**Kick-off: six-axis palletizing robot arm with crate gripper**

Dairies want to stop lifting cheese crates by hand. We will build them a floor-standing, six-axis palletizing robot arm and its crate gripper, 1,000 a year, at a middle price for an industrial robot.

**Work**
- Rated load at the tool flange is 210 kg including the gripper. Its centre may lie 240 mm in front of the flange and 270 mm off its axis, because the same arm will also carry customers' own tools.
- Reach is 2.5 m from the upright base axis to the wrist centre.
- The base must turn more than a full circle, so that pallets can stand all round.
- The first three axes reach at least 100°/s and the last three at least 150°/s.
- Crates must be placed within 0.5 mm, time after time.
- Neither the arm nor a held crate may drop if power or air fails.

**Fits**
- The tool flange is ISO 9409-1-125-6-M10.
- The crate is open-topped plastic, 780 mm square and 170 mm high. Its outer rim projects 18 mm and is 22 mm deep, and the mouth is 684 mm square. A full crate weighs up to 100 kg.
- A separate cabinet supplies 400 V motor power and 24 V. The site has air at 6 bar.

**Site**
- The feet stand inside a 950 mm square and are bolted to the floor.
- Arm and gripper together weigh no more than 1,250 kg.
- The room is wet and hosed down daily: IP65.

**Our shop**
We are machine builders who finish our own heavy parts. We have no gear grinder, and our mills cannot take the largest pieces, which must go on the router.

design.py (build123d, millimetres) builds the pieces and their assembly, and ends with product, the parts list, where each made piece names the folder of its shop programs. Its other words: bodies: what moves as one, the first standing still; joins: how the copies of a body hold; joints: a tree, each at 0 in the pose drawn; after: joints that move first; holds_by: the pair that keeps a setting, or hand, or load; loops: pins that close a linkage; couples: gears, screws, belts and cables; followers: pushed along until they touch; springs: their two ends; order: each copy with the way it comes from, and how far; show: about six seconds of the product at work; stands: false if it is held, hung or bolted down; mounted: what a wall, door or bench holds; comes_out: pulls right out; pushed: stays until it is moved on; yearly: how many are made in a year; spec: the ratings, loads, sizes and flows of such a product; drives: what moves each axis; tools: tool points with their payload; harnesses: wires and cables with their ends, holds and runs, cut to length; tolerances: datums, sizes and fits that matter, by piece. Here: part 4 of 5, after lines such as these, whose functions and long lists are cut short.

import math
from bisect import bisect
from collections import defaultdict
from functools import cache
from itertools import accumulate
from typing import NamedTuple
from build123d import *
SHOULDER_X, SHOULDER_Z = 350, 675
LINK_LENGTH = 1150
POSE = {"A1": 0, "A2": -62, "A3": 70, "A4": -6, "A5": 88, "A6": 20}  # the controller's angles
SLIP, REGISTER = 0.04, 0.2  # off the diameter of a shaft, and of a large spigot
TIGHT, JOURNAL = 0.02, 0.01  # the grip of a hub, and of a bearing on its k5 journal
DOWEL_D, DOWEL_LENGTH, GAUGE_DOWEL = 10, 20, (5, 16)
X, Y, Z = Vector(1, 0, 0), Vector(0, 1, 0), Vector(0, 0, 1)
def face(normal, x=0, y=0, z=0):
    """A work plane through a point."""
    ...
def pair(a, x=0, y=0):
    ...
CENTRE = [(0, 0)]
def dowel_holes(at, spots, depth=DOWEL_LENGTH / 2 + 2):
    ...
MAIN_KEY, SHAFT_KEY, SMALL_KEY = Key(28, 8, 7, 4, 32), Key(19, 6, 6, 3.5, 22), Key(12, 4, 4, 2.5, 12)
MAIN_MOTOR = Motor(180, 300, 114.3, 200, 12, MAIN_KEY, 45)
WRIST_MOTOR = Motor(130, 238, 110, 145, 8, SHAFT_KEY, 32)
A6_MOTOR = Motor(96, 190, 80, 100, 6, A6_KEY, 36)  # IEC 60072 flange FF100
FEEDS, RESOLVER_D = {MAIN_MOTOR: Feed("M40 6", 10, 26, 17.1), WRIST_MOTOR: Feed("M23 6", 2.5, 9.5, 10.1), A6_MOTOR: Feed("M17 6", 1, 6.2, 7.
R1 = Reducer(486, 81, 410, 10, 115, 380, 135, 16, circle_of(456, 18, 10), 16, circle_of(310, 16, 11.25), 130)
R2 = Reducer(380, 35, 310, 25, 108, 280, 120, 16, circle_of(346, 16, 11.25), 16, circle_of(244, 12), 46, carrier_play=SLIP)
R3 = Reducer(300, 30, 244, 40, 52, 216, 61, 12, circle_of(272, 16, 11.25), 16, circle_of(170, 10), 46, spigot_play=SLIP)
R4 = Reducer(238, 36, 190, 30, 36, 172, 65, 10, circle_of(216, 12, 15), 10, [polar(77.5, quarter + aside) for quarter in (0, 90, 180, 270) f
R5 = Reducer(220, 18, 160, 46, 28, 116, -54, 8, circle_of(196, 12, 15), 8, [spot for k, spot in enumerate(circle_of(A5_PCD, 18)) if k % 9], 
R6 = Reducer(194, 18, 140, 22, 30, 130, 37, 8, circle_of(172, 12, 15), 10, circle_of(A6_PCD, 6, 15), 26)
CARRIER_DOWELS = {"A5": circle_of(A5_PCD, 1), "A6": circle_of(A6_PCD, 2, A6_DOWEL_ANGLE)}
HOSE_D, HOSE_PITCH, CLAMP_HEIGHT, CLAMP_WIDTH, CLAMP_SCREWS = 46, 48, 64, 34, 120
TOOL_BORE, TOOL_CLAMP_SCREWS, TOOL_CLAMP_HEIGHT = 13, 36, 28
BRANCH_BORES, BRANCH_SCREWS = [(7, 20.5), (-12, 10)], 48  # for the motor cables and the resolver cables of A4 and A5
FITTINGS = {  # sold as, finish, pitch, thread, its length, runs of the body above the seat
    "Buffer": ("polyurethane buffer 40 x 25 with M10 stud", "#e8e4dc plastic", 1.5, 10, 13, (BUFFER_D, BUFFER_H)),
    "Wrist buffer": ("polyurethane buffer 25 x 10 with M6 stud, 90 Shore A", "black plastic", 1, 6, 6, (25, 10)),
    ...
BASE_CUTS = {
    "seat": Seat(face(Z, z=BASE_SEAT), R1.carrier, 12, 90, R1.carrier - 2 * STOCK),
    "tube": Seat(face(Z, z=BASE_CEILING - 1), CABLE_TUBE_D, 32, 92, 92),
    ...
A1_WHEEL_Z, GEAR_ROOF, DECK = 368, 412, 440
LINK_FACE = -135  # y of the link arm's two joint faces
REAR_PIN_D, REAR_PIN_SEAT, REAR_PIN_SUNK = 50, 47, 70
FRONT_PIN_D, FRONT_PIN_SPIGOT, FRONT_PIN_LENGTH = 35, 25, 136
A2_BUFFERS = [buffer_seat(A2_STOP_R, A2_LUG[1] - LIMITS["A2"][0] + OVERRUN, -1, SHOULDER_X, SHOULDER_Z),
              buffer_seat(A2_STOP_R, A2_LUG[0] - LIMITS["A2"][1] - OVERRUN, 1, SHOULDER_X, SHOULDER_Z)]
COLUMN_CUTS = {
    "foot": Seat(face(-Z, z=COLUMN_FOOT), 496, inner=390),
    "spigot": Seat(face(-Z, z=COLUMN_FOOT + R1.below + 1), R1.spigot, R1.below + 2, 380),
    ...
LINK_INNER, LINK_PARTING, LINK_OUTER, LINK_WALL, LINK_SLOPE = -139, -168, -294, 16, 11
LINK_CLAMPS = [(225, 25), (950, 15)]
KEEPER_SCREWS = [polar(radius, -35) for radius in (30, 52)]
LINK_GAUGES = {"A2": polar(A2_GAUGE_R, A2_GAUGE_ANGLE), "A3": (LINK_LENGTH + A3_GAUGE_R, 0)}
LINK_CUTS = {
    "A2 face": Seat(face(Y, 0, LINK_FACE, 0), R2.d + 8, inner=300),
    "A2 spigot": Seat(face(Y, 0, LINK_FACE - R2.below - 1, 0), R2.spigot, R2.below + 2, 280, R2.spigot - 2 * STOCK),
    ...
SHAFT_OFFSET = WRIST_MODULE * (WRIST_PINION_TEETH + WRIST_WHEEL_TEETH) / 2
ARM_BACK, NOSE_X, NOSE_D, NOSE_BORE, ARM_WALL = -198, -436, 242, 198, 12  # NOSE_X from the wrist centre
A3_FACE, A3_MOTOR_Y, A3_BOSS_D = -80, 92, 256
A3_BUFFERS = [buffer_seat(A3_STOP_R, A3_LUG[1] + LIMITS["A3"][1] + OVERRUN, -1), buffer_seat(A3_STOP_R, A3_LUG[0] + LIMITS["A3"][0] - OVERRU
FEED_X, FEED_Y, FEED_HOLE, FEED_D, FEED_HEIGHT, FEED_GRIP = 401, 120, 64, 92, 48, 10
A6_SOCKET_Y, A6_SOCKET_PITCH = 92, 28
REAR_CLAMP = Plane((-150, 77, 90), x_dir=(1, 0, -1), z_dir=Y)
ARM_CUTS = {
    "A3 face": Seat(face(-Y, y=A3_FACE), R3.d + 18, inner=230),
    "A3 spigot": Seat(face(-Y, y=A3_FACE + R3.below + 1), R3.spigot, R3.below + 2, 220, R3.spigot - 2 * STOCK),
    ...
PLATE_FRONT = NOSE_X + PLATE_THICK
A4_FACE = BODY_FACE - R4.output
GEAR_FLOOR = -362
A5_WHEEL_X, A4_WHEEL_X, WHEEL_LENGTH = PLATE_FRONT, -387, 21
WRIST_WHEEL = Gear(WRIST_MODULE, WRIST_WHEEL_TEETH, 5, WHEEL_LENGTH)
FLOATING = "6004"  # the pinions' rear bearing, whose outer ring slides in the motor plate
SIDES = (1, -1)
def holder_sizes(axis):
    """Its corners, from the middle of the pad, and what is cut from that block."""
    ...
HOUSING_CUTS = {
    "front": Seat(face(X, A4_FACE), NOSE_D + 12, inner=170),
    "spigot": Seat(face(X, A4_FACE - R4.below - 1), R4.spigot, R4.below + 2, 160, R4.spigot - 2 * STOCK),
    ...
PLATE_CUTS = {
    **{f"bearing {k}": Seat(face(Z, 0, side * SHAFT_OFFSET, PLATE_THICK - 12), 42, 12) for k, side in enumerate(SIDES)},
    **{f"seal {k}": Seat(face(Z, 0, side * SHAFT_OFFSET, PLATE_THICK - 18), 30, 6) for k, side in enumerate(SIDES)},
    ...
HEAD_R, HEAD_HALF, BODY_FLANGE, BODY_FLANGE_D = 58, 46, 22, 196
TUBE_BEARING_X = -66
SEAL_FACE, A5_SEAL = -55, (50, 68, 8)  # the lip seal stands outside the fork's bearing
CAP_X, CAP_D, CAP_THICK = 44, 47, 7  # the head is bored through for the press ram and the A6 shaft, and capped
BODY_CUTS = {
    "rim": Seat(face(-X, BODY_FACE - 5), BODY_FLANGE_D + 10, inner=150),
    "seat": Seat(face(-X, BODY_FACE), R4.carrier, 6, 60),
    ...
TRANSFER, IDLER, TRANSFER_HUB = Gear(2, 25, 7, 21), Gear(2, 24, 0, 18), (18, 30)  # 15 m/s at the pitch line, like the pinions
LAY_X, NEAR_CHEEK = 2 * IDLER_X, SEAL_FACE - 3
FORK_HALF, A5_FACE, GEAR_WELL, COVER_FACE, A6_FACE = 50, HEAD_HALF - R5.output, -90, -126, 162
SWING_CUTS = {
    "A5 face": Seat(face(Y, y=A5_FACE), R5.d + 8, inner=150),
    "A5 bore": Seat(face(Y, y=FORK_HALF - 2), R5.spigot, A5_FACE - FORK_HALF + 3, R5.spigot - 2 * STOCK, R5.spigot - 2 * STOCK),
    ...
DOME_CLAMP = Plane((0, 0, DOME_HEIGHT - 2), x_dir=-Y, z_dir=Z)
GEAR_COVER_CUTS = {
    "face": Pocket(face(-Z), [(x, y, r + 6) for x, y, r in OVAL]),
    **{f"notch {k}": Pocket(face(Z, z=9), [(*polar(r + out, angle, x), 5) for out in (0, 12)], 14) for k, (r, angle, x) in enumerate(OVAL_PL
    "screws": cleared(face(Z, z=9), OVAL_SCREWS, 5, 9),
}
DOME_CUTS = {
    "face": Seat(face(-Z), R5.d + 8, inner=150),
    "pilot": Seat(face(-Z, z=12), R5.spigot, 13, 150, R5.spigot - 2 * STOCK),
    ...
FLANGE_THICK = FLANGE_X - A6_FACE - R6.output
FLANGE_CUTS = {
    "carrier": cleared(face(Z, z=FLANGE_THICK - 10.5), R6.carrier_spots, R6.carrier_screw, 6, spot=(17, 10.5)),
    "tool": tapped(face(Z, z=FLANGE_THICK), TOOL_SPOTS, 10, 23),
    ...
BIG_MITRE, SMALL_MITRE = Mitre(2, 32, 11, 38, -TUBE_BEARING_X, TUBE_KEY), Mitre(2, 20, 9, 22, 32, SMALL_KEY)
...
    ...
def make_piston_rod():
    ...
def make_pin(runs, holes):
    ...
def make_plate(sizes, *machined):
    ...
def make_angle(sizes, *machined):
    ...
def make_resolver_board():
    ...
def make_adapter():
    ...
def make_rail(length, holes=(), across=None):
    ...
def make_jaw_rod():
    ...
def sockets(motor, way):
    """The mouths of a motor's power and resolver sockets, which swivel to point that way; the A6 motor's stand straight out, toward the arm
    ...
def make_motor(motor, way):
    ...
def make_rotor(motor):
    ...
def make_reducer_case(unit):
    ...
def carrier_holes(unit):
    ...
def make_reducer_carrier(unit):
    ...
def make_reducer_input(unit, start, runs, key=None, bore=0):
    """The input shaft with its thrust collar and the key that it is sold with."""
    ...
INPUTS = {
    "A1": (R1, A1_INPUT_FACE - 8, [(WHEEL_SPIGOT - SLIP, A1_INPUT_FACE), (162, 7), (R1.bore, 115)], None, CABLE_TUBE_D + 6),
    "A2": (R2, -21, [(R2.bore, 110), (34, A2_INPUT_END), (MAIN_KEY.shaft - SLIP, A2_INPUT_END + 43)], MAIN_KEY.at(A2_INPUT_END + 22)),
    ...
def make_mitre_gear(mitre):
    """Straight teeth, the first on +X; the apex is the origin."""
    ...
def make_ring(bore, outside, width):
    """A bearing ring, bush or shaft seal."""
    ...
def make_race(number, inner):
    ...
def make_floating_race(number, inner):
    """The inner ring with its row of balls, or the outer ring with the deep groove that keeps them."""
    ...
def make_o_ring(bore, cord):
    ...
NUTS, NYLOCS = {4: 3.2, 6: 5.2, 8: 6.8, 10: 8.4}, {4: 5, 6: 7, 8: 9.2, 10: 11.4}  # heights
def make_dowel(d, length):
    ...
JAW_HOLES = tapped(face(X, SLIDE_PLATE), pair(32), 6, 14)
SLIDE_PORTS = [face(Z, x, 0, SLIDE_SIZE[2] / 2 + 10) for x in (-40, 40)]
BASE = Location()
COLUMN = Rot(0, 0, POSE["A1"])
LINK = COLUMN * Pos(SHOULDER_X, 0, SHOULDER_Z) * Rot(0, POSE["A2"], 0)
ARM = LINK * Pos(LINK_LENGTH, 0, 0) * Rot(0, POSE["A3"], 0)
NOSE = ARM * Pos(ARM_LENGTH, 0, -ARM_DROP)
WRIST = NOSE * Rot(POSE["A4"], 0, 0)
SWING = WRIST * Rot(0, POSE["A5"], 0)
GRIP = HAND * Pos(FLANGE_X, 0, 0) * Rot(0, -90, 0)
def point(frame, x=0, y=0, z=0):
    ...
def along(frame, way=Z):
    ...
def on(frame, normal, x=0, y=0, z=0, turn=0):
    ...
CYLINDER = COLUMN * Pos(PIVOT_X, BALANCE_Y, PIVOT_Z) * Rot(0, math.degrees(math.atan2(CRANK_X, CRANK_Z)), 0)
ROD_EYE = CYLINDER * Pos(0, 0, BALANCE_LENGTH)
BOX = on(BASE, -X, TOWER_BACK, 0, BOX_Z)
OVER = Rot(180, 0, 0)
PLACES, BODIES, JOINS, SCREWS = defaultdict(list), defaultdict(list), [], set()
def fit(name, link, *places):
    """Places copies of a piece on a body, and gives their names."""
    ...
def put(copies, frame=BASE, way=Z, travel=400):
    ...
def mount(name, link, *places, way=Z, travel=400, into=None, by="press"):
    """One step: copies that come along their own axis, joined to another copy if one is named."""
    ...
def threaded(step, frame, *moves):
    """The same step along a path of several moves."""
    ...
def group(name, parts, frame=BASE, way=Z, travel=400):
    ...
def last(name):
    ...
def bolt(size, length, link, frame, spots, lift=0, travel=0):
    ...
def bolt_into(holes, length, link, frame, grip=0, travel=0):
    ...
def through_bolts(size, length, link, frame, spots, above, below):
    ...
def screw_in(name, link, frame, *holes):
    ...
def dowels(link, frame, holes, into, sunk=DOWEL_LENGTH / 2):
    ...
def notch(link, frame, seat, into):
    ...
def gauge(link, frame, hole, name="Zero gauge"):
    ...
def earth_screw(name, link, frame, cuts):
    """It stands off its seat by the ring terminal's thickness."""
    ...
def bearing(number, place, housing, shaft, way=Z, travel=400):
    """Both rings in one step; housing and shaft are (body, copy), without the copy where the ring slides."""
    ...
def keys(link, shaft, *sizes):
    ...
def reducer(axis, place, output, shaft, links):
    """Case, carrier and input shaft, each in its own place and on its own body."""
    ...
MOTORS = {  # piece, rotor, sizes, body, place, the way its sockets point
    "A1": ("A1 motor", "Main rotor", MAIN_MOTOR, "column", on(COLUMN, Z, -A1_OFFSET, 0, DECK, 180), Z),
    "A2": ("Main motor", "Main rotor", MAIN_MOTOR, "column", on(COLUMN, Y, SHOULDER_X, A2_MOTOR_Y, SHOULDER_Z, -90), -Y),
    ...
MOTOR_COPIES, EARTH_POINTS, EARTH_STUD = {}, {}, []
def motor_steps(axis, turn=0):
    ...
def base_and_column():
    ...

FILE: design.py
def link_and_arm():
    a2, a3 = on(LINK, Y, y=LINK_FACE), on(ARM, -Y, y=A3_FACE)
    a2_fixed = on(COLUMN, Y, SHOULDER_X, LINK_FACE, SHOULDER_Z)
    return [
        *screw_in("Buffer", "column", COLUMN, *A2_BUFFERS),
        *group("link arm", [
            mount("Link arm", "link arm", LINK),
            earth_screw("link earth", "link arm", LINK, LINK_CUTS),
            put(reducer("A2", a2, a2_fixed, a2_fixed * Rot(0, 0, -90), ("link arm", "column", "A2 rotor")), a2),
            bolt_into(LINK_CUTS["A2 case"], 60, "link arm", LINK, R2.flange)], LINK, -Y),
        bolt_into(COLUMN_CUTS["A2 carrier"], 70, "column", COLUMN, travel=300),
        *motor_steps("A2"),
        *group("arm", [
            mount("Arm housing", "arm", ARM),
            notch("arm", ARM, ARM_CUTS["notch"], "Arm housing-1"),
            *screw_in("Buffer", "arm", ARM, *A3_BUFFERS),
            mount("Seal 36x52x7", "arm", ARM * ARM_CUTS["seal"].at.location, into="Arm housing-1"),
            put(reducer("A3", a3, on(LINK, -Y, LINK_LENGTH, A3_FACE), a3, ("arm", "link arm", "A3 rotor")), a3),
            bolt_into(ARM_CUTS["A3 case"], 55, "arm", ARM, R3.flange)], ARM, Y),
        bolt_into(LINK_CUTS["A3 carrier"], 60, "link arm", LINK, travel=200),
        mount("Elbow cover", "link arm", LINK * LINK_CUTS["cover"].at.location),
        bolt_into(LINK_CUTS["cover"], 12, "link arm", LINK, ELBOW_COVER.thickness),
        *motor_steps("A3"),
    ]


def wrist_drive():
    """Wrist body, A4 reducer, spur gears and the three wrist motors."""
    a4, tube, shaft, plate = on(NOSE, X, A4_FACE), on(NOSE, X, TUBE_START), on(NOSE, X, A6_START), on(NOSE, X, NOSE_X)
    pinions = {axis: on(NOSE, X, PLATE_FRONT, 0, side * SHAFT_OFFSET, -side * 90) for axis, side in zip(WRIST_PINIONS, SIDES)}
    core = [
        mount("Wrist body", "wrist", WRIST),
        *(notch("wrist", WRIST, BODY_CUTS[seat], "Wrist body-1") for seat in ("notch", "A4 notch")),
        *group("A5 tube", [
            mount("A5 tube", "A5 tube", tube),
            mount("Needle bearing", "A5 tube", tube * Pos(0, 0, TUBE_LENGTH - NEEDLE[2]), into="A5 tube-1"),
            bearing("6005", on(NOSE, -X, TUBE_BEARING_X), ("wrist", "Wrist body-1"), ("A5 tube", "A5 tube-1"), -Z),
            keys("A5 tube", tube, *TUBE_KEYS)], NOSE, -X),
        threaded(mount("Large mitre gear", "A5 tube", on(NOSE, -X), into="A5 tube-1"), WRIST, X * 40, Y * 150),
        *group("A6 shaft", [
            mount("A6 shaft", "A6 rotor", shaft),
            keys("A6 rotor", shaft, A6_KEYS[1]),
            mount("Small mitre gear", "A6 rotor", on(NOSE, -X), way=-Z, into="A6 shaft-1")], NOSE, X, 560),
        keys("A6 rotor", shaft, A6_KEYS[0]),
        put(reducer("A4", a4, on(WRIST, X, A4_FACE), a4, ("arm", "wrist", "A4 input")), a4, -Z),
        bolt_into(BODY_CUTS["screws"], 40, "wrist", WRIST, travel=340),
        mount("Wrist housing", "arm", NOSE, way=-X),
        mount("A4 wheel", "A4 input", on(NOSE, X, A4_WHEEL_X), way=-Z, into="A4 reducer input-1"),
        mount("A5 wheel", "A5 tube", on(NOSE, X, A5_WHEEL_X), way=-Z, into="A5 tube-1"),
    ]
    lid = [mount("Motor plate", "arm", plate), bearing("6005", tube, ("arm", "Motor plate-1"), ("A5 tube", "A5 tube-1"))]
    shafts, rear = [], []
    for (axis, at), side in zip(pinions.items(), SIDES):
        rotor, pinion = f"{axis} rotor", f"{axis} pinion"
        # Both bearings are pressed onto their pinion on the bench. Warmed to 80 C, the housing then takes the front one with no force through the balls.
        core += group(pinion, [
            mount(pinion, rotor, at),
            bearing("6002", at * Pos(0, 0, GEAR_FLOOR - PLATE_FRONT), ("arm", "Wrist housing-1"), (rotor, pinion + "-1")),
            bearing(FLOATING, at * Pos(0, 0, -12), ("arm", None), (rotor, pinion + "-1"), -Z)], at, -Z)
        lid.append(mount("Seal 20x30x5", "arm", at * Pos(0, 0, -18), into="Motor plate-1"))
        long = at * Pos(0, 0, PINION_END - 1 - SHAFT_LENGTH)
        coupling, stubs = at * Pos(0, 0, PINION_END - COUPLING_LENGTH / 2), (long, long * Pos(0, 0, SHAFT_LENGTH) * OVER)
        shafts += [
            keys(rotor, at, PINION_KEY),
            mount("Coupling", rotor, coupling, way=-Z),
            *group(f"{axis} shaft", [
                mount("Connecting shaft", rotor, middle := long * Pos(0, 0, STUB_OUT)),
                *(mount("Shaft end", rotor, stub, way=-Z, travel=80, into=last("Connecting shaft")) for stub in stubs),
                mount("Spring pin", rotor, *[middle * hole for hole in SHAFT_PINS.places(-(SHAFT_D + SPRING_PIN[2]) / 2)], travel=40, into=last("Connecting shaft")),
                *(keys(rotor, stub, STUB_KEY) for stub in stubs)], at, -Z),
            mount("Set screw", rotor, *[coupling * hole for hole in SET_SCREW.places((STUB_D - COUPLING_D) / 2 + 6)], travel=100)]
        rear += motor_steps(axis, side * 90)
    core += [
        dowels("arm", NOSE, HOUSING_CUTS["dowels"], "Wrist housing-1"),
        *group("motor plate", lid, NOSE, -X),
        bolt(10, 160, "arm", a4, PLATE_CUTS["wrist"].spots, R4.flange),
        *shafts,
        *group("A6 motor", [
            (motor := motor_steps("A6"))[0],
            mount("Shim", "A6 rotor", shaft * OVER, way=-Z, travel=40),
            mount("Tie rod", "A6 rotor", shaft * Pos(0, 0, A6_LENGTH + TIE_OUT), travel=60)], NOSE, -X, 800),
        motor[1],
        mount("Washer M4", "A6 rotor", shaft * Pos(0, 0, A6_LENGTH), travel=80),
        mount("Nyloc nut M4", "A6 rotor", shaft * Pos(0, 0, A6_LENGTH + TIE_WASHER[2]), travel=80),
        mount("End cap", "wrist", WRIST * BODY_CUTS["cap"].at.location, into="Wrist body-1"),
        dowels("arm", plate, PLATE_CUTS["arm dowel"], "Motor plate-1"),
    ]
    return [*group("wrist", core, NOSE, X), bolt(10, 190, "arm", a4, ARM_CUTS["wrist"].spots, R4.flange), *rear]


def wrist_fork():
    """Swing housing, A5 and A6 reducers, transfer gears and tool flange."""
    a5, a6, cover = on(SWING, Y, y=A5_FACE), on(SWING, X, A6_FACE), on(SWING, -Y, y=COVER_FACE)
    flange, dome = GRIP * Pos(0, 0, FLANGE_THICK) * OVER, a5 * Pos(0, 0, R5.flange)
    # Each gear stands turned so that its teeth lie in the gaps of the one that drives it.
    a5_turn = -POSE["A4"] + 180 / BIG_MITRE.teeth
    cross_turn = POSE["A5"] - POSE["A4"] + 180 / SMALL_MITRE.teeth
    idler_turn = (180 - cross_turn * TRANSFER.teeth) / IDLER.teeth
    lay_turn = cross_turn + 180 / TRANSFER.teeth
    a6_turn = -lay_turn + 180 / SMALL_MITRE.teeth
    order = [
        bearing("6909", on(WRIST, Y, y=-HEAD_HALF), ("wrist", "Wrist body-1"), ("swing", None), -Z),
        mount("Seal 50x68x8", "wrist", on(WRIST, Y, y=SEAL_FACE), way=-Z, into="Wrist body-1"),
        *screw_in("Wrist buffer", "wrist", WRIST, BODY_CUTS["buffer 0"], BODY_CUTS["buffer 1"]),
        mount("Swing housing", "swing", SWING, way=X),
        *group("A5 reducer", [
            put(reducer("A5", a5, on(WRIST, Y, y=A5_FACE), on(WRIST, Y, y=A5_FACE, turn=a5_turn), ("swing", "wrist", "A5 input"))),
            dowels("wrist", WRIST, dowel_holes(face(-Y, y=HEAD_HALF), CARRIER_DOWELS["A5"]), "A5 reducer carrier-1"),
            mount("Large mitre gear", "A5 input", on(WRIST, Y, turn=a5_turn), way=-Z, into="A5 reducer input-1")], a5),
        bolt_into(carrier_holes(R5), 80, "wrist", on(WRIST, Y, y=A5_FACE)),
        mount("Reducer dome", "swing", dome),
        bolt_into(DOME_CUTS["screws"], 50, "swing", dome),
    ]
    for link, x, turn in (("cross shaft", 0, cross_turn), ("lay shaft", LAY_X, lay_turn)):
        seat, at = on(SWING, -Y, x), on(SWING, -Y, x, turn=turn)
        shaft = at * Pos(0, 0, MITRE_FRONT)
        first, second = mount("Cartridge", "swing", seat), mount("Cross shaft", link, shaft)
        held = ("swing", last("Cartridge")), (link, last("Cross shaft"))
        order += group(link, [
            first,
            mount("Cartridge O-ring", "swing", seat * Pos(0, 0, sum(CARTRIDGE_GROOVE[1:]) / 2), way=-Z, travel=60),
            bearing("6001", seat * Pos(0, 0, SMALL_MITRE.back), *held, -Z),
            bearing("6001", seat * Pos(0, 0, -GEAR_WELL), *held),
            second,
            keys(link, shaft, *CROSS_KEYS),
            mount("Small mitre gear", link, at, way=-Z, into=last("Cross shaft")),
            mount("Transfer gear", link, at * Pos(0, 0, CARTRIDGE_TOP), into=last("Cross shaft"))], seat)
        order.append(bolt_into(CARTRIDGE_HOLES, 20, "swing", seat, travel=80))
    pin = SWING * SWING_CUTS["idler"].at.location
    idler, held = on(pin, Z, z=IDLER_LIFT, turn=idler_turn), (("idler", "Idler-1"), ("swing", "Idler pin-1"))
    return order + [
        mount("Idler pin", "swing", pin, into="Swing housing-1"),
        *group("idler", [
            mount("Idler", "idler", idler),
            bearing("6001", idler, *held, -Z),
            mount("Spacer ring", "swing", idler * Pos(0, 0, 8)),
            bearing("6001", idler * Pos(0, 0, IDLER.end - 8), *held)], pin),
        mount("Idler washer", "swing", idler * Pos(0, 0, IDLER.end)),
        bolt(6, 12, "swing", idler, CENTRE, IDLER.end + IDLER_WASHER[2]),
        mount("Gear cover", "swing", cover),
        bolt_into(GEAR_COVER_CUTS["screws"], 20, "swing", cover),
        *group("A6 reducer", [
            put(reducer("A6", a6, flange * Pos(0, 0, -R6.output), a6 * Rot(0, 0, a6_turn), ("swing", "flange", "A6 input"))),
            dowels("flange", flange, dowel_holes(face(Z), CARRIER_DOWELS["A6"]), "A6 reducer carrier-1"),
            mount("Small mitre gear", "A6 input", on(SWING, X, LAY_X, turn=a6_turn), way=-Z, into="A6 reducer input-1"),
            mount("End cap", "flange", flange * Pos(0, 0, -CAP_THICK), into="A6 reducer carrier-1")], a6),
        bolt_into(SWING_CUTS["A6 case"], 35, "swing", SWING, R6.flange),
        *group("tool flange", [mount("Tool flange", "flange", flange), notch("flange", flange, FLANGE_CUTS["notch"], "Tool flange-1")], flange),
        bolt_into(FLANGE_CUTS["carrier"], 25, "flange", flange),
        *screw_in("Oil plug", "swing", dome, DOME_CUTS["filler"]),
    ]


def counterbalance():
    gland, piston_rod = CYLINDER * Pos(0, 0, HEAD_FRONT), ROD_EYE * Pos(0, 0, -ROD_END_REACH - ROD_LENGTH)
    piston, pin = piston_rod * Pos(0, 0, -PISTON_FLOOR), COLUMN * COLUMN_CUTS["pivot"].at.location
    keeper, (dial, valve) = LINK * LINK_CUTS["keeper"].at.location, HEAD_CUTS["fittings"].places(BONDED_SEALS[10][2])
    return [
        *group("counterbalance", [
            mount("Barrel", "cylinder", CYLINDER * Pos(0, 0, EYE_NECK)),
            mount("Cylinder eye", "cylinder", CYLINDER, way=-Z, into="Barrel-1", by="weld"),
            mount("Cylinder head", "cylinder", CYLINDER, into="Barrel-1", by="weld"),
            mount("Pivot bush", "cylinder", on(CYLINDER, Y, y=-EYE_WIDTH / 2 - 0.9), into="Cylinder eye-1"),
            *group("piston", [
                mount("Piston", "rod", piston),
                mount("Rod O-ring", "rod", piston * Pos(0, 0, sum(ROD_GROOVE[1:]) / 2)),
                mount("Piston rod", "rod", piston_rod),
                bolt(20, 45, "rod", piston * OVER, CENTRE),
                mount("Piston seal", "rod", piston * Pos(0, 0, PISTON_GROOVE[1]), way=-Z)], CYLINDER),
            *group("gland", [
                mount("Gland", "cylinder", gland),
                mount("Rod seal", "cylinder", gland * Pos(0, 0, SEAL_GROOVE[2] - ROD_SEAL[2]), way=-Z, into="Gland-1"),
                mount("Rod wiper", "cylinder", gland * Pos(0, 0, GLAND_NOSE - WIPER[2]), into="Gland-1"),
                mount("Cylinder O-ring", "cylinder", gland * Pos(0, 0, -12), way=-Z)], CYLINDER),
            bolt_into(GLAND_HOLES, 25, "cylinder", gland),
            mount("Rod boot", "cylinder", gland, into="Gland-1"),
            *screw_in("Breather", "cylinder", CYLINDER * Pos(0, 0, EYE_NECK), BREATHER),
            *screw_in("Bonded seal M18", "cylinder", CYLINDER, HEAD_CUTS["accumulators"]),
            *screw_in("Bonded seal M10", "cylinder", CYLINDER, HEAD_CUTS["fittings"]),
            mount("Accumulator", "cylinder", *[CYLINDER * at for at in HEAD_CUTS["accumulators"].places(BONDED_SEALS[18][2])], travel=30),
            *screw_in("Oil plug", "cylinder", CYLINDER, HEAD_CUTS["plug 0"], HEAD_CUTS["plug 1"]),
            mount("Pressure gauge", "cylinder", CYLINDER * dial),
            mount("Fill valve", "cylinder", CYLINDER * valve),
            mount("Rod end", "rod", ROD_EYE)], CYLINDER, -X),
        mount("Rear pin", "column", pin, into="Column-1"),
        mount("Front pin", "link arm", LINK * LINK_CUTS["pin"].at.offset(-FRONT_PIN_LENGTH).location),
        mount("Keeper", "link arm", keeper),
        bolt(8, 20, "link arm", keeper, CENTRE + KEEPER_SCREWS, BRACKET),
        mount("Pin cap", "column", pin * Pos(0, 0, REAR_PIN_LENGTH)),
        bolt_into(CAP_HOLES, 20, "column", pin, BRACKET),
    ]


def plugs_and_gauges():
    order = screw_in("Sump plug", "base", BASE, BASE_CUTS["sump plug"])
    for link, frame, cuts in (("column", COLUMN, COLUMN_CUTS), ("link arm", LINK, LINK_CUTS), ("arm", ARM, ARM_CUTS), ("arm", NOSE, HOUSING_CUTS), ("swing", SWING, SWING_CUTS)):
        for hole in (hole for name, hole in cuts.items() if name.endswith(("filler", "drain"))):
            order += screw_in("Oil plug" if hole.spot else "Taper plug", link, frame, hole)  # on a raw face the thread seals
    order += [gauge("link arm", LINK, LINK_CUTS[f"{axis} gauge"], "Long zero gauge") for axis in LINK_GAUGES] + [gauge("swing", SWING, SWING_CUTS["A5 gauge"])]
    for axis, link, frame, housing, cuts, length in (("A4", "arm", NOSE, "Wrist housing-1", HOUSING_CUTS, 20), ("A6", "swing", SWING, "Swing housing-1", SWING_CUTS, 30)):
        place, holes = frame * cuts["holder"].at.location, holder_sizes(axis)[1]
        order += [dowels(link, frame, cuts["holder dowels"], housing, GAUGE_DOWEL[1] / 2), mount(f"{axis} gauge holder", link, place, travel=40),
                  bolt_into(holes["screws"], length, link, place), gauge(link, place, holes["gauge"])]
    return order


CLAMPS, FEED_THROUGH = {}, ARM * ARM_CUTS["hood face"].at.location


def clamp_steps(name, piece, link, place, sheet=0):
    """A clamp on a sheet, with nuts, or on a casting."""
    step = mount(piece, link, place, travel=20)
    CLAMPS[name] = last(piece), place
    if piece in ("Branch clamp", "Tool clamp") and not sheet:
        return [step, bolt(6, 30, link, place, pair(BRANCH_SCREWS if piece == "Branch clamp" else TOOL_CLAMP_SCREWS), TOOL_CLAMP_HEIGHT - 6)]
    if piece == "Tool clamp":
        return [step, *through_bolts(6, 70 if sheet == RAIL else 40, link, place, pair(TOOL_CLAMP_SCREWS), TOOL_CLAMP_HEIGHT - 6, sheet)]
    spots = pair(CORE_SCREWS if piece == "Core clamp" else CLAMP_SCREWS)
    return [step, *(through_bolts(8, 75 if sheet <= BRACKET else 80, link, place, spots, CLAMP_HEIGHT - 8, sheet) if sheet else [bolt(8, 70, link, place, spots, CLAMP_HEIGHT - 8)])]


def hose_holders():
    order = group("mast", [
        mount("Mast", "column", COLUMN * Pos(MAST_X, 0, DECK)),
        *clamp_steps("mast", "Core clamp", "column", on(COLUMN, -X, MAST_X, 0, MAST_CLAMP_Z), MAST.thickness)], travel=500)
    order.append(bolt_into(COLUMN_CUTS["mast"], 16, "column", COLUMN, MAST.thickness))
    for name, (x, y, turn) in (("skirt", SKIRT_CLAMP), ("flank", FLANK_CLAMP)):
        holes = COLUMN_CUTS[f"{name} bracket"]
        bracket = COLUMN * holes.at.offset(SPACER_LENGTH).location
        order += [
            mount("Spacer", "column", *[COLUMN * at for at in holes.places()]),
            *group(name, [mount(f"{name.title()} bracket", "column", bracket), *clamp_steps(name, "Hose clamp", "column", on(bracket, Z, x, y, BRACKET, turn), BRACKET)], bracket),
            bolt_into(holes, 75, "column", COLUMN, SPACER_LENGTH + BRACKET)]
    for name, (x, z) in zip(("lower", "upper"), LINK_CLAMPS):
        order += clamp_steps(name, "Hose clamp", "link arm", on(LINK, -Y, x, LINK_OUTER + 1, z, 90))
    bracket = ARM * ARM_CUTS["load 1"].at.location
    return order + [
        *clamp_steps("rear", "Branch clamp", "arm", ARM * REAR_CLAMP.location),
        *clamp_steps("dome", "Tool clamp", "swing", PLACES["Reducer dome"][0] * DOME_CLAMP.location),
        *group("arm bracket", [
            mount("Arm bracket", "arm", bracket),
            mount("Apron", "arm", on(bracket, -Z, ARM_CLAMP[0], ARM_CLAMP[1] - APRON.foot_holes[0][0], turn=-90), travel=20),
            *clamp_steps("arm", "Hose clamp", "arm", on(bracket, Z, *ARM_CLAMP[:2], BRACKET, ARM_CLAMP[2]), BRACKET + APRON.thickness),
            *clamp_steps("nose", "Tool clamp", "arm", on(bracket, Z, *TOOL_CLAMP[:2], BRACKET, TOOL_CLAMP[2]), BRACKET)], bracket),
        bolt_into(ARM_CUTS["load 1"], 25, "arm", ARM, BRACKET)]


BOARD, PANEL_FACE = BOX * Pos(0, BOARD_Y, BOARD_LIFT), BOX * Pos(0, 0, BOX_DEPTH + WASHER[2] + PANEL.thickness)
ENTRY = BOX * BOX_CUTS["entry"].at.location


def board_box():
    inside = PANEL_FACE * Pos(0, 0, -PANEL.thickness)
    panel = [
        mount("Connector panel", "base", inside),
        mount("Panel gasket", "base", inside * Pos(0, 0, -GASKET.thickness), way=-Z, into="Connector panel-1", by="glue"),
        mount("Washer M6", "base", *[BOX * at for at in BOX_CUTS["panel"].places()], way=-Z, travel=20),
        mount("Motor socket", "base", PANEL_FACE * Pos(*X30_AT)),
        *through_bolts(4, 16, "base", PANEL_FACE, X30_SPOTS, 4, PANEL.thickness),
        bolt(8, 20, "base", PANEL_FACE, [EARTH_AT]),  # the earth stud, on a spot that is kept free of powder
        *(mount("Nut M8", "base", inside * Pos(*EARTH_AT, -depth) * OVER, travel=20) for depth in (0, NUTS[8] + 1))]
    EARTH_STUD.append(last("Screw M8x20"))
    for name, nut, at in (("Data socket", "Lock nut M20", X31_AT), ("Tool socket", "Lock nut M16", TOOL_SOCKET_AT), ("Air inlet", "Lock nut M16", AIR_INLET_AT)):
        panel += [mount(name, "base", PANEL_FACE * Pos(*at)), mount(nut, "base", PANEL_FACE * Pos(*at, -PANEL.thickness) * OVER)]
    return [
        *group("board box", [
            mount("Board box", "base", BOX),
            earth_screw("box earth", "base", BOX, BOX_CUTS),
            mount("Cable entry", "base", ENTRY),
            bolt_into(BOX_CUTS["entry"], 12, "base", BOX, 4),
            mount("Bonded seal", "base", *[BOX * at for at in BOX_CUTS["base"].places()], travel=150),
            mount("Resolver board", "base", BOARD),
            bolt_into(BOX_CUTS["board"], 8, "base", BOX, BOARD_THICK, 150)], BOX),
        bolt_into(BOX_CUTS["base"], 20, "base", BOX, 1, 150),
        *group("panel", panel, BOX),
        bolt_into(BOX_CUTS["panel"], 16, "base", BOX, WASHER[2] + PANEL.thickness)]


VALVE, SENSOR = GRIP * Pos(BRIDGE_X, VALVE_Y, BRIDGE_Z - RAIL / 2) * Rot(0, 180, 0), on(GRIP, -Z, SENSOR_X, -RAIL_OFFSET, RAIL_Z - RAIL / 2)


def sleeves(rail, holes):
    return [mount(f"Sleeve {d}", "flange", *places, travel=60, into=f"{rail}-{k}", by="weld") for k, at in enumerate(PLACES[rail], 1) for d in SLEEVES.values()
            if (places := [at * Pos(x, y, -RAIL / 2) for x, y, hole in holes if hole == d + SLEEVE_PLAY])]


def jaw_guide(middle, rail):
    half = JAW_SLEEVE[2] / 2
    return [mount("Guide sleeve", "flange", middle * Pos(0, 0, -half), travel=80, into=rail, by="weld"),
            *(mount("Guide bush", "flange", at * Pos(0, 0, half - JAW_BUSH[2]), travel=30, into=last("Guide sleeve")) for at in (middle, middle * OVER))]

def gripper():
    sides = [GRIP * Pos(0, side * RAIL_OFFSET, RAIL_Z) for side in SIDES]
    pads = [on(rail, -Z, x, 0, -RAIL / 2) for rail in sides for x in PAD_XS]
    parts = [
        mount("Side rail", "flange", sides[0]),
        mount("End rail", "flange", *[on(GRIP, Z, side * RAIL_OFFSET, 0, RAIL_Z, 90) for side in SIDES]),
        mount("Side rail", "flange", sides[1], way=-Y),
        mount("Bridge rail", "flange", *[on(GRIP, Z, side * BRIDGE_X, 0, BRIDGE_Z, side * 90) for side in SIDES]),
        mount("Guide pin", "flange", *[on(GRIP, -Z, x, y, RAIL_Z + RAIL / 2 - 3) for x, y in GUIDE_SPOTS]),
        *sleeves("Side rail", SIDE_RAIL_HOLES),
        *sleeves("Bridge rail", BRIDGE_HOLES),
        *(step for k, turn in enumerate((0, 180), 1) for side in SIDES for step in jaw_guide(on(GRIP * Rot(0, 0, turn), X, RAIL_OFFSET, side * JAW_ROD_Y, RAIL_Z), f"End rail-{k}")),
        mount("Adapter", "flange", GRIP),
        *through_bolts(10, 70, "flange", GRIP, BRIDGE_SPOTS, ADAPTER_CUTS["bridges"].at.origin.Z, ADAPTER_THICK + RAIL),
        mount("Dowel", "flange", GRIP * ADAPTER_CUTS["pin"].places(-10)[0], into="Adapter-1"),
        mount("Crate sensor", "flange", SENSOR),
        mount("Lock nut M12", "flange", SENSOR * Pos(0, 0, -RAIL) * OVER),
        mount("Valve", "flange", VALVE),
        *through_bolts(6, 60, "flange", VALVE, [(0, side * VALVE_SCREWS / 2) for side in SIDES], 10, RAIL),
        *clamp_steps("gripper", "Tool clamp", "flange", on(GRIP, Z, -BRIDGE_X, GRIPPER_CLAMP_Y, -ADAPTER_THICK, 90), RAIL)]
    JOINS.extend([f"{rail}-{k}", f"Side rail-{n}", "weld"] for rail in ("End rail", "Bridge rail") for k in (1, 2) for n in (1, 2))
    JOINS.extend([f"Guide pin-{k}", rail, "weld"] for k, (x, y) in enumerate(GUIDE_SPOTS, 1) for rail in (f"Side rail-{1 + (y < 0)}", f"End rail-{1 + (x < 0)}"))
    for link, end in (("right jaw", GRIP), ("left jaw", GRIP * Rot(0, 0, 180))):
        slides = [end * Pos(SLIDE_X, side * RAIL_OFFSET, SLIDE_Z) for side in SIDES]
        for at in slides:
            parts += [put(fit("Air slide", "flange", at) + fit("Air slide rods", link, at), at),
                      *through_bolts(6, 85, "flange", at, pair(SLIDE_SCREWS), SLIDE_SIZE[2] / 2 - 7, SLIDE_SIZE[2] / 2 + RAIL)]
        rods = on(end, X, JAW_X, 0, RAIL_Z)
        parts.append(mount("Jaw rod", link, *[rods * Pos(*spot) * OVER for spot in END_RAIL_HOLES.spots], way=-Z))
        parts.append(mount("Jaw", link, on(end, Z, JAW_X + JAW.thickness, 0, SLIDE_Z - JAW_DROP, 180), way=-X))
        parts += [bolt(8, 20, link, rods, END_RAIL_HOLES.spots, JAW.thickness), *(bolt_into(JAW_HOLES, 16, link, at, JAW.thickness) for at in slides)]
    parts += [
        mount("Post", "flange", *pads),
        mount("Tray", "flange", GRIP * Pos(0, 0, RAIL_Z - RAIL / 2 - TRAY_DROP - TRAY.thickness), way=-Z),
        mount("Crate pad", "flange", *[at * Pos(0, 0, TRAY_DROP + TRAY.thickness) for at in pads]),
        mount("Nyloc nut M8", "flange", *[at * Pos(0, 0, -RAIL) * OVER for at in pads])]
    opened = {copy: along(GRIP, X * side * JAW_STROKE) for link, side in zip(("right jaw", "left jaw"), SIDES) for copy in BODIES[link]}
    return [*group("gripper", parts, GRIP, -Z), bolt_into(ADAPTER_CUTS["tool"], 30, "flange", GRIP, travel=150),
            {**mount("Crate", "crate", GRIP * Pos(0, 0, CRATE_TOP), way=-Z, travel=60), "aside": opened}]


ORDER = [*base_and_column(), *link_and_arm(), *wrist_drive(), *wrist_fork(), *counterbalance(), *plugs_and_gauges(), *hose_holders(), *board_box(),
         mount("Feed-through", "arm", FEED_THROUGH, travel=40), bolt_into(ARM_CUTS["hood"], 12, "arm", ARM, 4), *gripper()]


# ---------------------------------------------------------------- Wiring
# The cabinet, with its fuses and stop circuit, is left out. Its rails and where they go:
#   400 V three-phase, one servo amplifier an axis (A1 to A3 26 A, 68 A peak; A4, A5 9.5 A, 25 A peak; A6 6.2 A, 16 A peak): motor socket, three cores and earth of a screened cable, motor
#   24 V brake outputs, 1.2 A each; the stop buttons cut them and the amplifiers: motor socket, a pair in the same cable, brake
#   protective earth: motor socket, splice, a wire each to panel, box, base, column and link arm; the arm and the wrist are bonded through their motors
#   24 V 0.4 A and RS-485: data socket, data cable, resolver board; from there four screened twisted pairs to each resolver and temperature sensor
#   24 V 0.3 A, two valve outputs and one input: tool socket, tool cable, valve block; the input is high with a crate seen and both jaws shut
#   air at 6 bar: air inlet, 6 mm hose, valve block, eight hoses, the four air slides
# The motor cables have one conduit to themselves; the resolver cables share the other with the gripper's lines, and their screens go through the board to the box.
# Each motor plug's gland seals on the jacket and clamps the screen. A1 twists the upright 0.45 m by 410 degrees a metre, more than a jacket of that size bears:
# so from under the mast's clamp to the box the fine-stranded cores, which bear 700, lie loose in a closed sleeve, whose copper braid carries the screens on.
RESOLVER_CABLE, EARTH_WIRE = "4x2x0.14 screened robot cable", "10 mm2 flex 600 V green-yellow"


def end(copy, by, mouth, **more):
    return {"on": copy, "by": by, "at": point(mouth), "out": along(mouth), **more}


def motor_plug(axis, socket, plug):
    """The plug in a motor's power (0) or resolver socket (1)."""
    _, _, sizes, _, place, way = MOTORS[axis]
    return end(MOTOR_COPIES[axis][0], plug, place * sockets(sizes, way)[socket].location, fitted_in_place=True, keyed="coded insert and axis label",
               **({"exit": along(COLUMN, X)} if axis == "A1" else {}))


def held(name, bore=0):
    copy, place = CLAMPS[name]
    height = CLAMP_HEIGHT if copy.startswith(("Hose", "Core")) else TOOL_CLAMP_HEIGHT
    return {"by": copy, "at": point(place, bore, 0, height / 2), "along": along(place, Y)}


def breakout(frame, at, way):
    return {"at": point(frame, *at), "along": along(frame, way)}


def trunk_holds(k):
    """What holds the motor cables (0) or the signal cables (1)."""
    side, bore = SIDES[k], CORE_BORES[k][0]
    return {"port": {"by": "Cable entry-1", **breakout(ENTRY, (bore, 0, ENTRY_DEPTH - ENTRY_GRIP / 2), Z)}, "box": breakout(ENTRY, (bore, 0, 15), Z),
            "mast": held("mast", bore), "top": breakout(COLUMN, (MAST_X - CLAMP_HEIGHT / 2, bore, MAST_CLAMP_Z + 30), Z),
            **{name: held(name, way * side * HOSE_PITCH / 2) for name, way in (("flank", -1), ("skirt", 1), ("lower", 1), ("upper", 1), ("arm", -1))},
            "elbow": breakout(CLAMPS["arm"][1], (-side * HOSE_PITCH / 2, 40, CLAMP_HEIGHT / 2), Y), "rear": held("rear", BRANCH_BORES[k][0]),
            "hood": {"by": "Feed-through-1", "after": "Feed-through-1", **breakout(FEED_THROUGH, (0, side * A6_SOCKET_PITCH / 2, FEED_HEIGHT - FEED_GRIP / 2), Z)}}


def trunk_runs(k, lengths):
    """Up through A1, then in conduit round the column, up the link arm and over the elbow."""
    bore, shift, (core, back, tail, shoulder, link, elbow) = CORE_BORES[k][0], SIDES[k] * HOSE_PITCH / 2, lengths
    return [
        ["box", 35, "port"], {"via": ["port", core, [-130, bore, 108], [-10, bore, 200], [8, bore, 440], "mast" if k else "jackets"], "cover": "braid" if k else "sleeve"}, ["mast", 30, "top"],
        {"via": ["top", back, point(COLUMN, -100, 85 - shift, 815 + shift), "flank",
                 tail, point(COLUMN, -520, 100, 520 + shift), point(COLUMN, -570, -110, 470 + shift), point(COLUMN, -480, -300, 485 + shift), "skirt",
                 shoulder, point(COLUMN, 60, -345, 435 + shift), point(COLUMN, 310 - shift, -340, 560 + shift), "lower", link, "upper",
                 elbow, point(ARM, 60, -325, 120 + shift), point(ARM, 290, -220, 215 + shift), "arm"], "cover": f"conduit {CONDUIT_BORE}"}, ["arm", 40, "elbow"]]


def robot_harness():
    tails = {"box earth": Y, "base earth": -X, "column earth": -X, "link earth": X}
    ends = {"motors": end("Motor socket-1", "heavy-duty 37", on(PANEL_FACE, -Z, *X30_AT, -10), amps=40, mm2=10),
            "splice": {"by": "splice", **breakout(BASE, (-465, -75, 105), Z)},
            "jackets": {"by": "strip", "body": "column", **breakout(COLUMN, (MAST_X - CLAMP_HEIGHT / 2, CORE_BORES[0][0], MAST_CLAMP_Z - 30), Z)},
            **{name: end(copy, "ring M6", on(place, tails[name]), row=along(place)) for name, (copy, place) in EARTH_POINTS.items()},
            "earth": end(EARTH_STUD[0], "ring M8", on(PANEL_FACE, Y, *EARTH_AT, -PANEL.thickness - NUTS[8]), row=along(PANEL_FACE, -Z))}
    wires, cables = [["PE", "splice.1", pin, EARTH_WIRE] for pin in ("motors.37", "earth.1", *(f"{name}.1" for name in EARTH_POINTS))], []
    for k, (axis, (_, _, sizes, *_)) in enumerate(MOTORS.items()):
        plug, section, amps, d = FEEDS[sizes]
        cores = list(enumerate([(f"{axis}_U", "black", section, amps), (f"{axis}_V", "brown", section, amps), (f"{axis}_W", "grey", section, amps), ("PE", "green-yellow", section, 0),
                                (f"{axis}_BRAKE+", "red", 1, 1.2), (f"{axis}_BRAKE-", "blue", 1, 1.2)], 1))
        ends[f"{axis} motor"] = motor_plug(axis, 0, plug)
        wires += [[net, f"motors.{6 * k + pin}", f"jackets.{6 * k + pin}", f"{mm2} mm2 flex 600 V {colour}", load] for pin, (net, colour, mm2, load) in cores]
        cables.append({"kind": f"4x{section}+2x1 screened robot cable 600 V", "d": d, "from": "jackets", "to": f"{axis} motor",
                       "cores": [[net, str(6 * k + pin), str(pin), f"{colour} {mm2} mm2", load] for pin, (net, colour, mm2, load) in cores]})
    runs = [
        ["motors", 85, "box"], ["earth", 130, "splice", 140, "box"], ["box earth", 110, "splice"], ["port", 265, "base earth"], ["top", 430, point(COLUMN, 0, 70, 720), "column earth"],
        {"via": ["lower", 300, point(LINK, 280, -358, 5), point(LINK, 250, -315, -66), "link earth"], "cover": "braid"},
        *trunk_runs(0, (875, 500, 890, 975, 724, 1000)), ["jackets", 30, "mast"],
        ["top", 322, point(COLUMN, -70, -25, 815), "A1 motor"], ["top", 500, point(COLUMN, 75, 40, 865), "A2 motor"],
        ["elbow", 480, point(ARM, 250, 280, 215), "A3 motor"], ["elbow", 490, point(ARM, 390, 280, 85), "hood", 19, "A6 motor"],
        ["elbow", 640, point(ARM, 280, 190, 195), point(ARM, 0, 115, 170), "rear"], ["rear", 185, "A4 motor"], ["rear", 310, "A5 motor"]]
    return {"name": "Robot", "after": "@board box", "ends": ends, "holds": trunk_holds(0), "runs": runs, "cables": cables, "wires": wires}


def pin_to_pin(nets, amps, colours=("white", "brown", "green", "yellow", "grey", "pink", "blue", "red", "screen")):
    return [[net, str(pin), str(pin), colour, amps] for pin, (net, colour) in enumerate(zip(nets, colours), 1)]


def signal_harness():
    supply, plug, _ = (VALVE * inlet.location for inlet in VALVE_INLETS)
    return {
        "name": "Signal", "after": "@board box",
        "ends": {"air": end("Air inlet-1", "fitting", on(PANEL_FACE, -Z, *AIR_INLET_AT, -14)), "socket": end("Tool socket-1", "lead", on(PANEL_FACE, -Z, *TOOL_SOCKET_AT, -14)),
                 "supply": end("Valve-1", "fitting", supply, after="@gripper"), "valve": end("Valve-1", "M12 5", plug, fitted_in_place=True, after="@gripper"),
                 **{f"J{k}": {"board": "Resolver board-1", "ref": f"J{k}", "keyed": "axis label"} for k, _ in enumerate(MOTORS, 1)},
                 **{f"{axis} resolver": motor_plug(axis, 1, "M17 9") for axis in MOTORS}},
        "holds": {**trunk_holds(1), "fan": breakout(BASE, (-478, 15, 205), Z), "nose": held("nose"), "dome": held("dome"), "gripper": {**held("gripper"), "after": "@gripper"}},
        "runs": [["air", 195, [-450, 80, 55], [-400, 35, 100], "box"], ["socket", 195, [-450, 70, 160], [-400, 35, 116], "box"],
                 *([f"J{k}", length, "fan"] for k, length in enumerate((135, 127, 118, 115, 117, 122), 1)), ["fan", 168, [-430, 26, 120], "box"],
                 *trunk_runs(1, (895, 470, 910, 1035, 724, 1000)),
                 ["top", 335, point(COLUMN, -70, 20, 800), "A1 resolver"], ["top", 515, point(COLUMN, 70, 75, 870), "A2 resolver"],
                 ["elbow", 545, point(ARM, 300, 305, 215), "A3 resolver"], ["elbow", 460, point(ARM, 415, 270, 95), "hood", 19, "A6 resolver"],
                 {"via": ["elbow", 700, point(ARM, 310, 205, 205), point(ARM, 0, 125, 190), "rear"], "cover": "braid"}, ["rear", 175, "A4 resolver"], ["rear", 275, "A5 resolver"],
                 {"via": ["elbow", 120, "nose", 1420, point(NOSE, -380, 230, 200), point(NOSE, -520, 440, 20), point(NOSE, -300, 500, -60), point(NOSE, -110, 280, 150),
                          "dome", 1050, point(NOSE, -40, 230, -110), point(NOSE, -150, 400, -120), point(NOSE, -300, 300, -130), point(GRIP, -230, 160, 20), "gripper"], "cover": "blue sleeve"},
                 ["gripper", 375, point(GRIP, 0, 135, -50), point(GRIP, 50, 70, -115), "supply"], ["gripper", 275, point(GRIP, -10, 135, -50), point(GRIP, 30, 90, -105), "valve"]],
        "cables": [{"kind": "blue PU hose 6x4", "d": 6, "from": "air", "to": "supply"},
                   {"kind": "5x0.34 robot cable", "from": "socket", "to": "valve", "cores": pin_to_pin(("TOOL_24V", "OPEN", "TOOL_0V", "CLOSE", "CRATE"), 0.3, SENSOR_COLOURS)},
                   *({"kind": RESOLVER_CABLE, "d": RESOLVER_D, "from": f"J{k}", "to": f"{axis} resolver", "cores": pin_to_pin(resolver_nets(k), 0.05)} for k, axis in enumerate(MOTORS, 1))]}


def single(name, first, second, way, kind, after=None, tie=None, **cable):
    """One cable or hose between two units; tie: the gripper's rail that it is tied to, and where."""
    holds = {"tie": {"tie": tie[0], **breakout(GRIP, tie[1:], Y)}} if tie else {}
    return {"name": name, **({"after": after} if after else {}), "ends": {"a": first, "b": second}, "holds": holds,
            "runs": [["a", *way, "b"]], "cables": [{"kind": kind, "from": "a", "to": "b", **cable}]}


def slide_hoses():
    hoses = []
    for k, (place, ways) in enumerate(zip(PLACES["Air slide"], SLIDE_HOSES), 1):
        x, y, _ = (GRIP.inverse() * place).position
        for port, z, way, job in zip(SLIDE_PORTS, VALVE_LEVELS, ways, ("open", "close")):
            outlet = on(VALVE, X * math.copysign(1, -x), math.copysign(VALVE_SIZE[0] / 2 + 8, -x), math.copysign(VALVE_PORT_Y, y), z)
            tie = (f"End rail-{1 + (x < 0)}", math.copysign(RAIL_OFFSET - RAIL / 2 - 3.2, x), port.origin.X / 4 - 60, RAIL_Z - port.origin.X / 4) if y < 0 else None
            hoses.append(single(f"Slide {k} {job}", end("Valve-1", "fitting", outlet), end(f"Air slide-{k}", "fitting", place * port.location), way, "blue PU hose 6x4", tie=tie, d=6))
    return hoses


CONDUIT_BORE, SENSOR_COLOURS = 34, ("brown", "white", "blue", "black", "grey")
SLIDE_HOSES = [([265, point(GRIP, 215, 280, 0)], [335, point(GRIP, 285, 280, 0)]), ([395, "tie", 365], [380, "tie", 375]), ([555, "tie", 365], [540, "tie", 375]),
               ([470, point(GRIP, -130, 270, -90), point(GRIP, -235, 280, 0)], [545, point(GRIP, -130, 270, -110), point(GRIP, -305, 280, 0)])]
SWITCH_LEADS = {1: [200, point(GRIP, 170, 320, -35), point(GRIP, 195, 270, -85)], 4: [300, point(GRIP, -160, 320, -45), point(GRIP, -110, 250, -95)]}
HARNESSES = [
    robot_harness(),
    signal_harness(),
    single("Data", {"board": "Resolver board-1", "ref": "J7"}, end("Data socket-1", "lead", on(PANEL_FACE, -Z, *X31_AT, -14)), [200], "4x0.25 screened cable", "@board box", cores=pin_to_pin(DATA_NETS, 0.4)),
    single("Crate sensor", end("Crate sensor-1", "lead", on(SENSOR, -Z, z=-FITTINGS["Crate sensor"][4])), end("Valve-1", "M8 3", VALVE * VALVE_INLETS[2].location),
           [230, "tie", 340], "3x0.25 sensor cable", tie=("Bridge rail-1", BRIDGE_X - RAIL / 2 - 2.3, -170, BRIDGE_Z - 10), cores=pin_to_pin(("TOOL_24V", "CRATE", "TOOL_0V"), 0.05, ("brown", "black", "blue"))),
    *(single(f"Slide {k} switch", end(f"Air slide-{k}", "lead", on(PLACES["Air slide"][k - 1], -X, -SLIDE_SIZE[0] / 2, 0, 14)), end("Valve-1", "M8 3", VALVE * inlet.location, keyed="label"),
             way, "3x0.14 sensor cable", cores=pin_to_pin(("TOOL_24V", f"SHUT{k}", "TOOL_0V"), 0.05, ("brown", "black", "blue"))) for (k, way), inlet in zip(SWITCH_LEADS.items(), SWITCH_INLETS)),
    *slide_hoses(),
]


def copies(name, piece):
    return [at * piece for at in PLACES[name]]


if __name__ == "__main__":
    assembly = Compound(children=[
        *copies("Base frame", make_base_frame()),  # Base frame
        *copies("Column", make_column()),  # Column
        *copies("Link arm", make_link_arm()),  # Link arm
        *copies("Arm housing", make_arm_housing()),  # Arm housing
        *copies("Wrist housing", make_wrist_housing()),  # Wrist housing
        *copies("Motor plate", make_motor_plate()),  # Motor plate
        *copies("Wrist body", make_wrist_body()),  # Wrist body
        *copies("Swing housing", make_swing_housing()),  # Swing housing
        *copies("Gear cover", make_gear_cover()),  # Gear cover
        *copies("Reducer dome", make_reducer_dome()),  # Reducer dome
        *copies("Board box", make_board_box()),  # Board box
        *copies("Tool flange", make_tool_flange()),  # Tool flange
        *copies("A1 pinion", make_a1_pinion()),  # A1 pinion
        *copies("A1 wheel", make_a1_wheel()),  # A1 wheel
        *copies("A4 pinion", make_wrist_pinion("A4")),  # A4 pinion
        *copies("A5 pinion", make_wrist_pinion("A5")),  # A5 pinion
        *copies("A4 wheel", make_wheel(WRIST_WHEEL, *WRIST_WHEELS["A4"])),  # A4 wheel
        *copies("A5 wheel", make_wheel(WRIST_WHEEL, *WRIST_WHEELS["A5"])),  # A5 wheel
        *copies("Transfer gear", make_wheel(TRANSFER, TRANSFER_HUB, SMALL_KEY)),  # Transfer gear
        *copies("Idler", make_idler()),  # Idler
        *copies("Idler pin", make_idler_pin()),  # Idler pin
        *copies("Connecting shaft", make_connecting_shaft()),  # Connecting shaft
        *copies("Shaft end", make_shaft_end()),  # Shaft end
        *copies("Coupling", make_coupling()),  # Coupling
        *copies("A5 tube", make_a5_tube()),  # A5 tube
        *copies("A6 shaft", make_a6_shaft()),  # A6 shaft
        *copies("Cross shaft", make_cross_shaft()),  # Cross shaft
        *copies("Cartridge", make_cartridge()),  # Cartridge
        *copies("Cable tube", make_cable_tube()),  # Cable tube
        *copies("Spacer", make_spacer()),  # Spacer
        *copies("Stop slider", make_stop_slider()),  # Stop slider
        *copies("Stop cover", make_plate(STOP_COVER, STOP_COVER_SLOT, *STOP_COVER_CUTS.values())),  # Stop cover
        *copies("Stop dog", make_plate(STOP_DOG)),  # Stop dog
        *copies("Gauge bracket", make_angle(GAUGE_BRACKET, A1_GAUGE, BRACKET_DOWELS)),  # Gauge bracket
        *copies("A4 gauge holder", make_gauge_holder("A4")),  # A4 gauge holder
        *copies("A6 gauge holder", make_gauge_holder("A6")),  # A6 gauge holder
        *copies("Notch pin", make_notch_pin()),  # Notch pin
        *copies("Elbow cover", make_plate(ELBOW_COVER)),  # Elbow cover
        *copies("Cylinder eye", make_cylinder_eye()),  # Cylinder eye
        *copies("Barrel", make_barrel()),  # Barrel
        *copies("Cylinder head", make_cylinder_head()),  # Cylinder head
        *copies("Gland", make_gland()),  # Gland
        *copies("Piston", make_piston()),  # Piston
        *copies("Piston rod", make_piston_rod()),  # Piston rod
        *copies("Rear pin", make_pin(REAR_PIN_RUNS, CAP_HOLES)),  # Rear pin
        *copies("Front pin", make_pin(FRONT_PIN_RUNS, PIN_HOLE)),  # Front pin
        *copies("Pin cap", make_plate(PIN_CAP)),  # Pin cap
        *copies("Keeper", make_plate(KEEPER)),  # Keeper
        *copies("Skirt bracket", make_plate(SKIRT_BRACKET)),  # Skirt bracket
        *copies("Flank bracket", make_plate(FLANK_BRACKET)),  # Flank bracket
        *copies("Arm bracket", make_plate(ARM_BRACKET)),  # Arm bracket
        *copies("Mast", make_angle(MAST)),  # Mast
        *copies("Apron", make_angle(APRON)),  # Apron
        *copies("Panel gasket", make_plate(GASKET)),  # Panel gasket
        *copies("Connector panel", make_plate(PANEL)),  # Connector panel
        *copies("Resolver board", make_resolver_board()),  # Resolver board
        *copies("Sleeve 12", make_sleeve(6)),  # Sleeve 12
        *copies("Sleeve 16", make_sleeve(8)),  # Sleeve 16
        *copies("Post", make_sleeve(8, TRAY_DROP)),  # Post
        *copies("Tray", make_plate(TRAY)),  # Tray
        *copies("Guide pin", make_guide_pin()),  # Guide pin
        *copies("Sleeve 18", make_sleeve(10)),  # Sleeve 18
        *copies("Adapter", make_adapter()),  # Adapter
        *copies("Side rail", make_rail(FRAME_SIDE, SIDE_RAIL_HOLES)),  # Side rail
        *copies("End rail", make_rail(FRAME_SIDE - 2 * RAIL, across=END_RAIL_HOLES)),  # End rail
        *copies("Bridge rail", make_rail(FRAME_SIDE, BRIDGE_HOLES)),  # Bridge rail
        *copies("Jaw", make_angle(JAW)),  # Jaw
        *copies("Jaw rod", make_jaw_rod()),  # Jaw rod
        *copies("Guide sleeve", make_ring(*JAW_SLEEVE)),  # Guide sleeve
        *copies("Guide bush", make_ring(*JAW_BUSH)),  # Guide bush
        *copies("A1 motor", make_motor(MAIN_MOTOR, Z)),  # A1 motor
        *copies("Main motor", make_motor(MAIN_MOTOR, -Y)),  # Main motor
        *copies("Main rotor", make_rotor(MAIN_MOTOR)),  # Main rotor
        *copies("Wrist motor", make_motor(WRIST_MOTOR, -Z)),  # Wrist motor
        *copies("Wrist rotor", make_rotor(WRIST_MOTOR)),  # Wrist rotor
        *copies("A6 motor", make_motor(A6_MOTOR, X)),  # A6 motor
        *copies("A6 rotor", make_rotor(A6_MOTOR)),  # A6 rotor
        *copies("A1 reducer case", make_reducer_case(R1)),  # A1 reducer case
        *copies("A1 reducer carrier", make_reducer_carrier(R1)),  # A1 reducer carrier
        *copies("A1 reducer input", make_reducer_input(*INPUTS["A1"])),  # A1 reducer input
        *copies("A2 reducer case", make_reducer_case(R2)),  # A2 reducer case
        *copies("A2 reducer carrier", make_reducer_carrier(R2)),  # A2 reducer carrier
        *copies("A2 reducer input", make_reducer_input(*INPUTS["A2"])),  # A2 reducer input
        *copies("A3 reducer case", make_reducer_case(R3)),  # A3 reducer case
        *copies("A3 reducer carrier", make_reducer_carrier(R3)),  # A3 reducer carrier
        *copies("A3 reducer input", make_reducer_input(*INPUTS["A3"])),  # A3 reducer input
        *copies("A4 reducer case", make_reducer_case(R4)),  # A4 reducer case
        *copies("A4 reducer carrier", make_reducer_carrier(R4)),  # A4 reducer carrier
        *copies("A4 reducer input", make_reducer_input(*INPUTS["A4"])),  # A4 reducer input
        *copies("A5 reducer case", make_reducer_case(R5)),  # A5 reducer case
        *copies("A5 reducer carrier", make_reducer_carrier(R5)),  # A5 reducer carrier
        *copies("A5 reducer input", make_reducer_input(*INPUTS["A5"])),  # A5 reducer input
        *copies("A6 reducer case", make_reducer_case(R6)),  # A6 reducer case
        *copies("A6 reducer carrier", make_reducer_carrier(R6)),  # A6 reducer carrier
        *copies("A6 reducer input", make_reducer_input(*INPUTS["A6"])),  # A6 reducer input
        *copies("Large mitre gear", make_mitre_gear(BIG_MITRE)),  # Large mitre gear
        *copies("Small mitre gear", make_mitre_gear(SMALL_MITRE)),  # Small mitre gear
        *copies("Bearing 6001 outer", make_race("6001", False)),  # Bearing 6001 outer
        *copies("Bearing 6001 inner", make_race("6001", True)),  # Bearing 6001 inner
        *copies("Bearing 6002 outer", make_race("6002", False)),  # Bearing 6002 outer
        *copies("Bearing 6002 inner", make_race("6002", True)),  # Bearing 6002 inner
        *copies("Bearing 6004 outer", make_race("6004", False)),  # Bearing 6004 outer
        *copies("Bearing 6004 inner", make_race("6004", True)),  # Bearing 6004 inner
        *copies("Bearing 6005 outer", make_race("6005", False)),  # Bearing 6005 outer
        *copies("Bearing 6005 inner", make_race("6005", True)),  # Bearing 6005 inner
        *copies("Bearing 6909 outer", make_floating_race("6909", False)),  # Bearing 6909 outer
        *copies("Bearing 6909 inner", make_floating_race("6909", True)),  # Bearing 6909 inner
        *copies("Needle bearing", make_ring(NEEDLE[0] + SLIP, NEEDLE[1] + NEEDLE_GRIP, NEEDLE[2])),  # Needle bearing
        *copies("Pivot bush", make_ring(REAR_PIN_D + 0.1, BUSH_D + 3 * TIGHT, EYE_WIDTH + 1.8)),  # Pivot bush
        *copies("Seal 100x120x12", make_ring(100, 120, 12)),  # Seal 100x120x12
        *copies("Seal 50x68x8", make_ring(A5_SEAL[0] - SLIP, *A5_SEAL[1:])),  # Seal 50x68x8
        *copies("Seal 36x52x7", make_ring(36, 52, 7)),  # Seal 36x52x7
        *copies("End cap", make_dowel(CAP_D, CAP_THICK)),  # End cap
        *copies("Rod wiper", make_ring(*WIPER)),  # Rod wiper
        *copies("Seal 20x30x5", make_ring(20, 30, 5)),  # Seal 20x30x5
        *copies("Rod seal", make_ring(*ROD_SEAL)),  # Rod seal
        *copies("Piston seal", make_ring(PISTON_GROOVE[0], BARREL_BORE + 1.5, 3.6)),  # Piston seal
        *copies("Cylinder O-ring", make_o_ring(51, 3)),  # Cylinder O-ring
        *copies("Rod O-ring", make_o_ring(ROD_D, 2)),  # Rod O-ring
        *copies("Cartridge O-ring", make_o_ring(*CARTRIDGE_RING)),  # Cartridge O-ring
        *copies("Bonded seal", make_ring(8.7, 14, 1)),  # Bonded seal
        *copies("Bonded seal M10", make_ring(*BONDED_SEALS[10])),  # Bonded seal M10
        *copies("Bonded seal M18", make_ring(*BONDED_SEALS[18])),  # Bonded seal M18
        *copies("Spacer ring", make_ring(12.1, 16, 2)),  # Spacer ring
        *copies("Idler washer", make_ring(*IDLER_WASHER)),  # Idler washer
        *copies("Shim", make_ring(*SHIM)),  # Shim
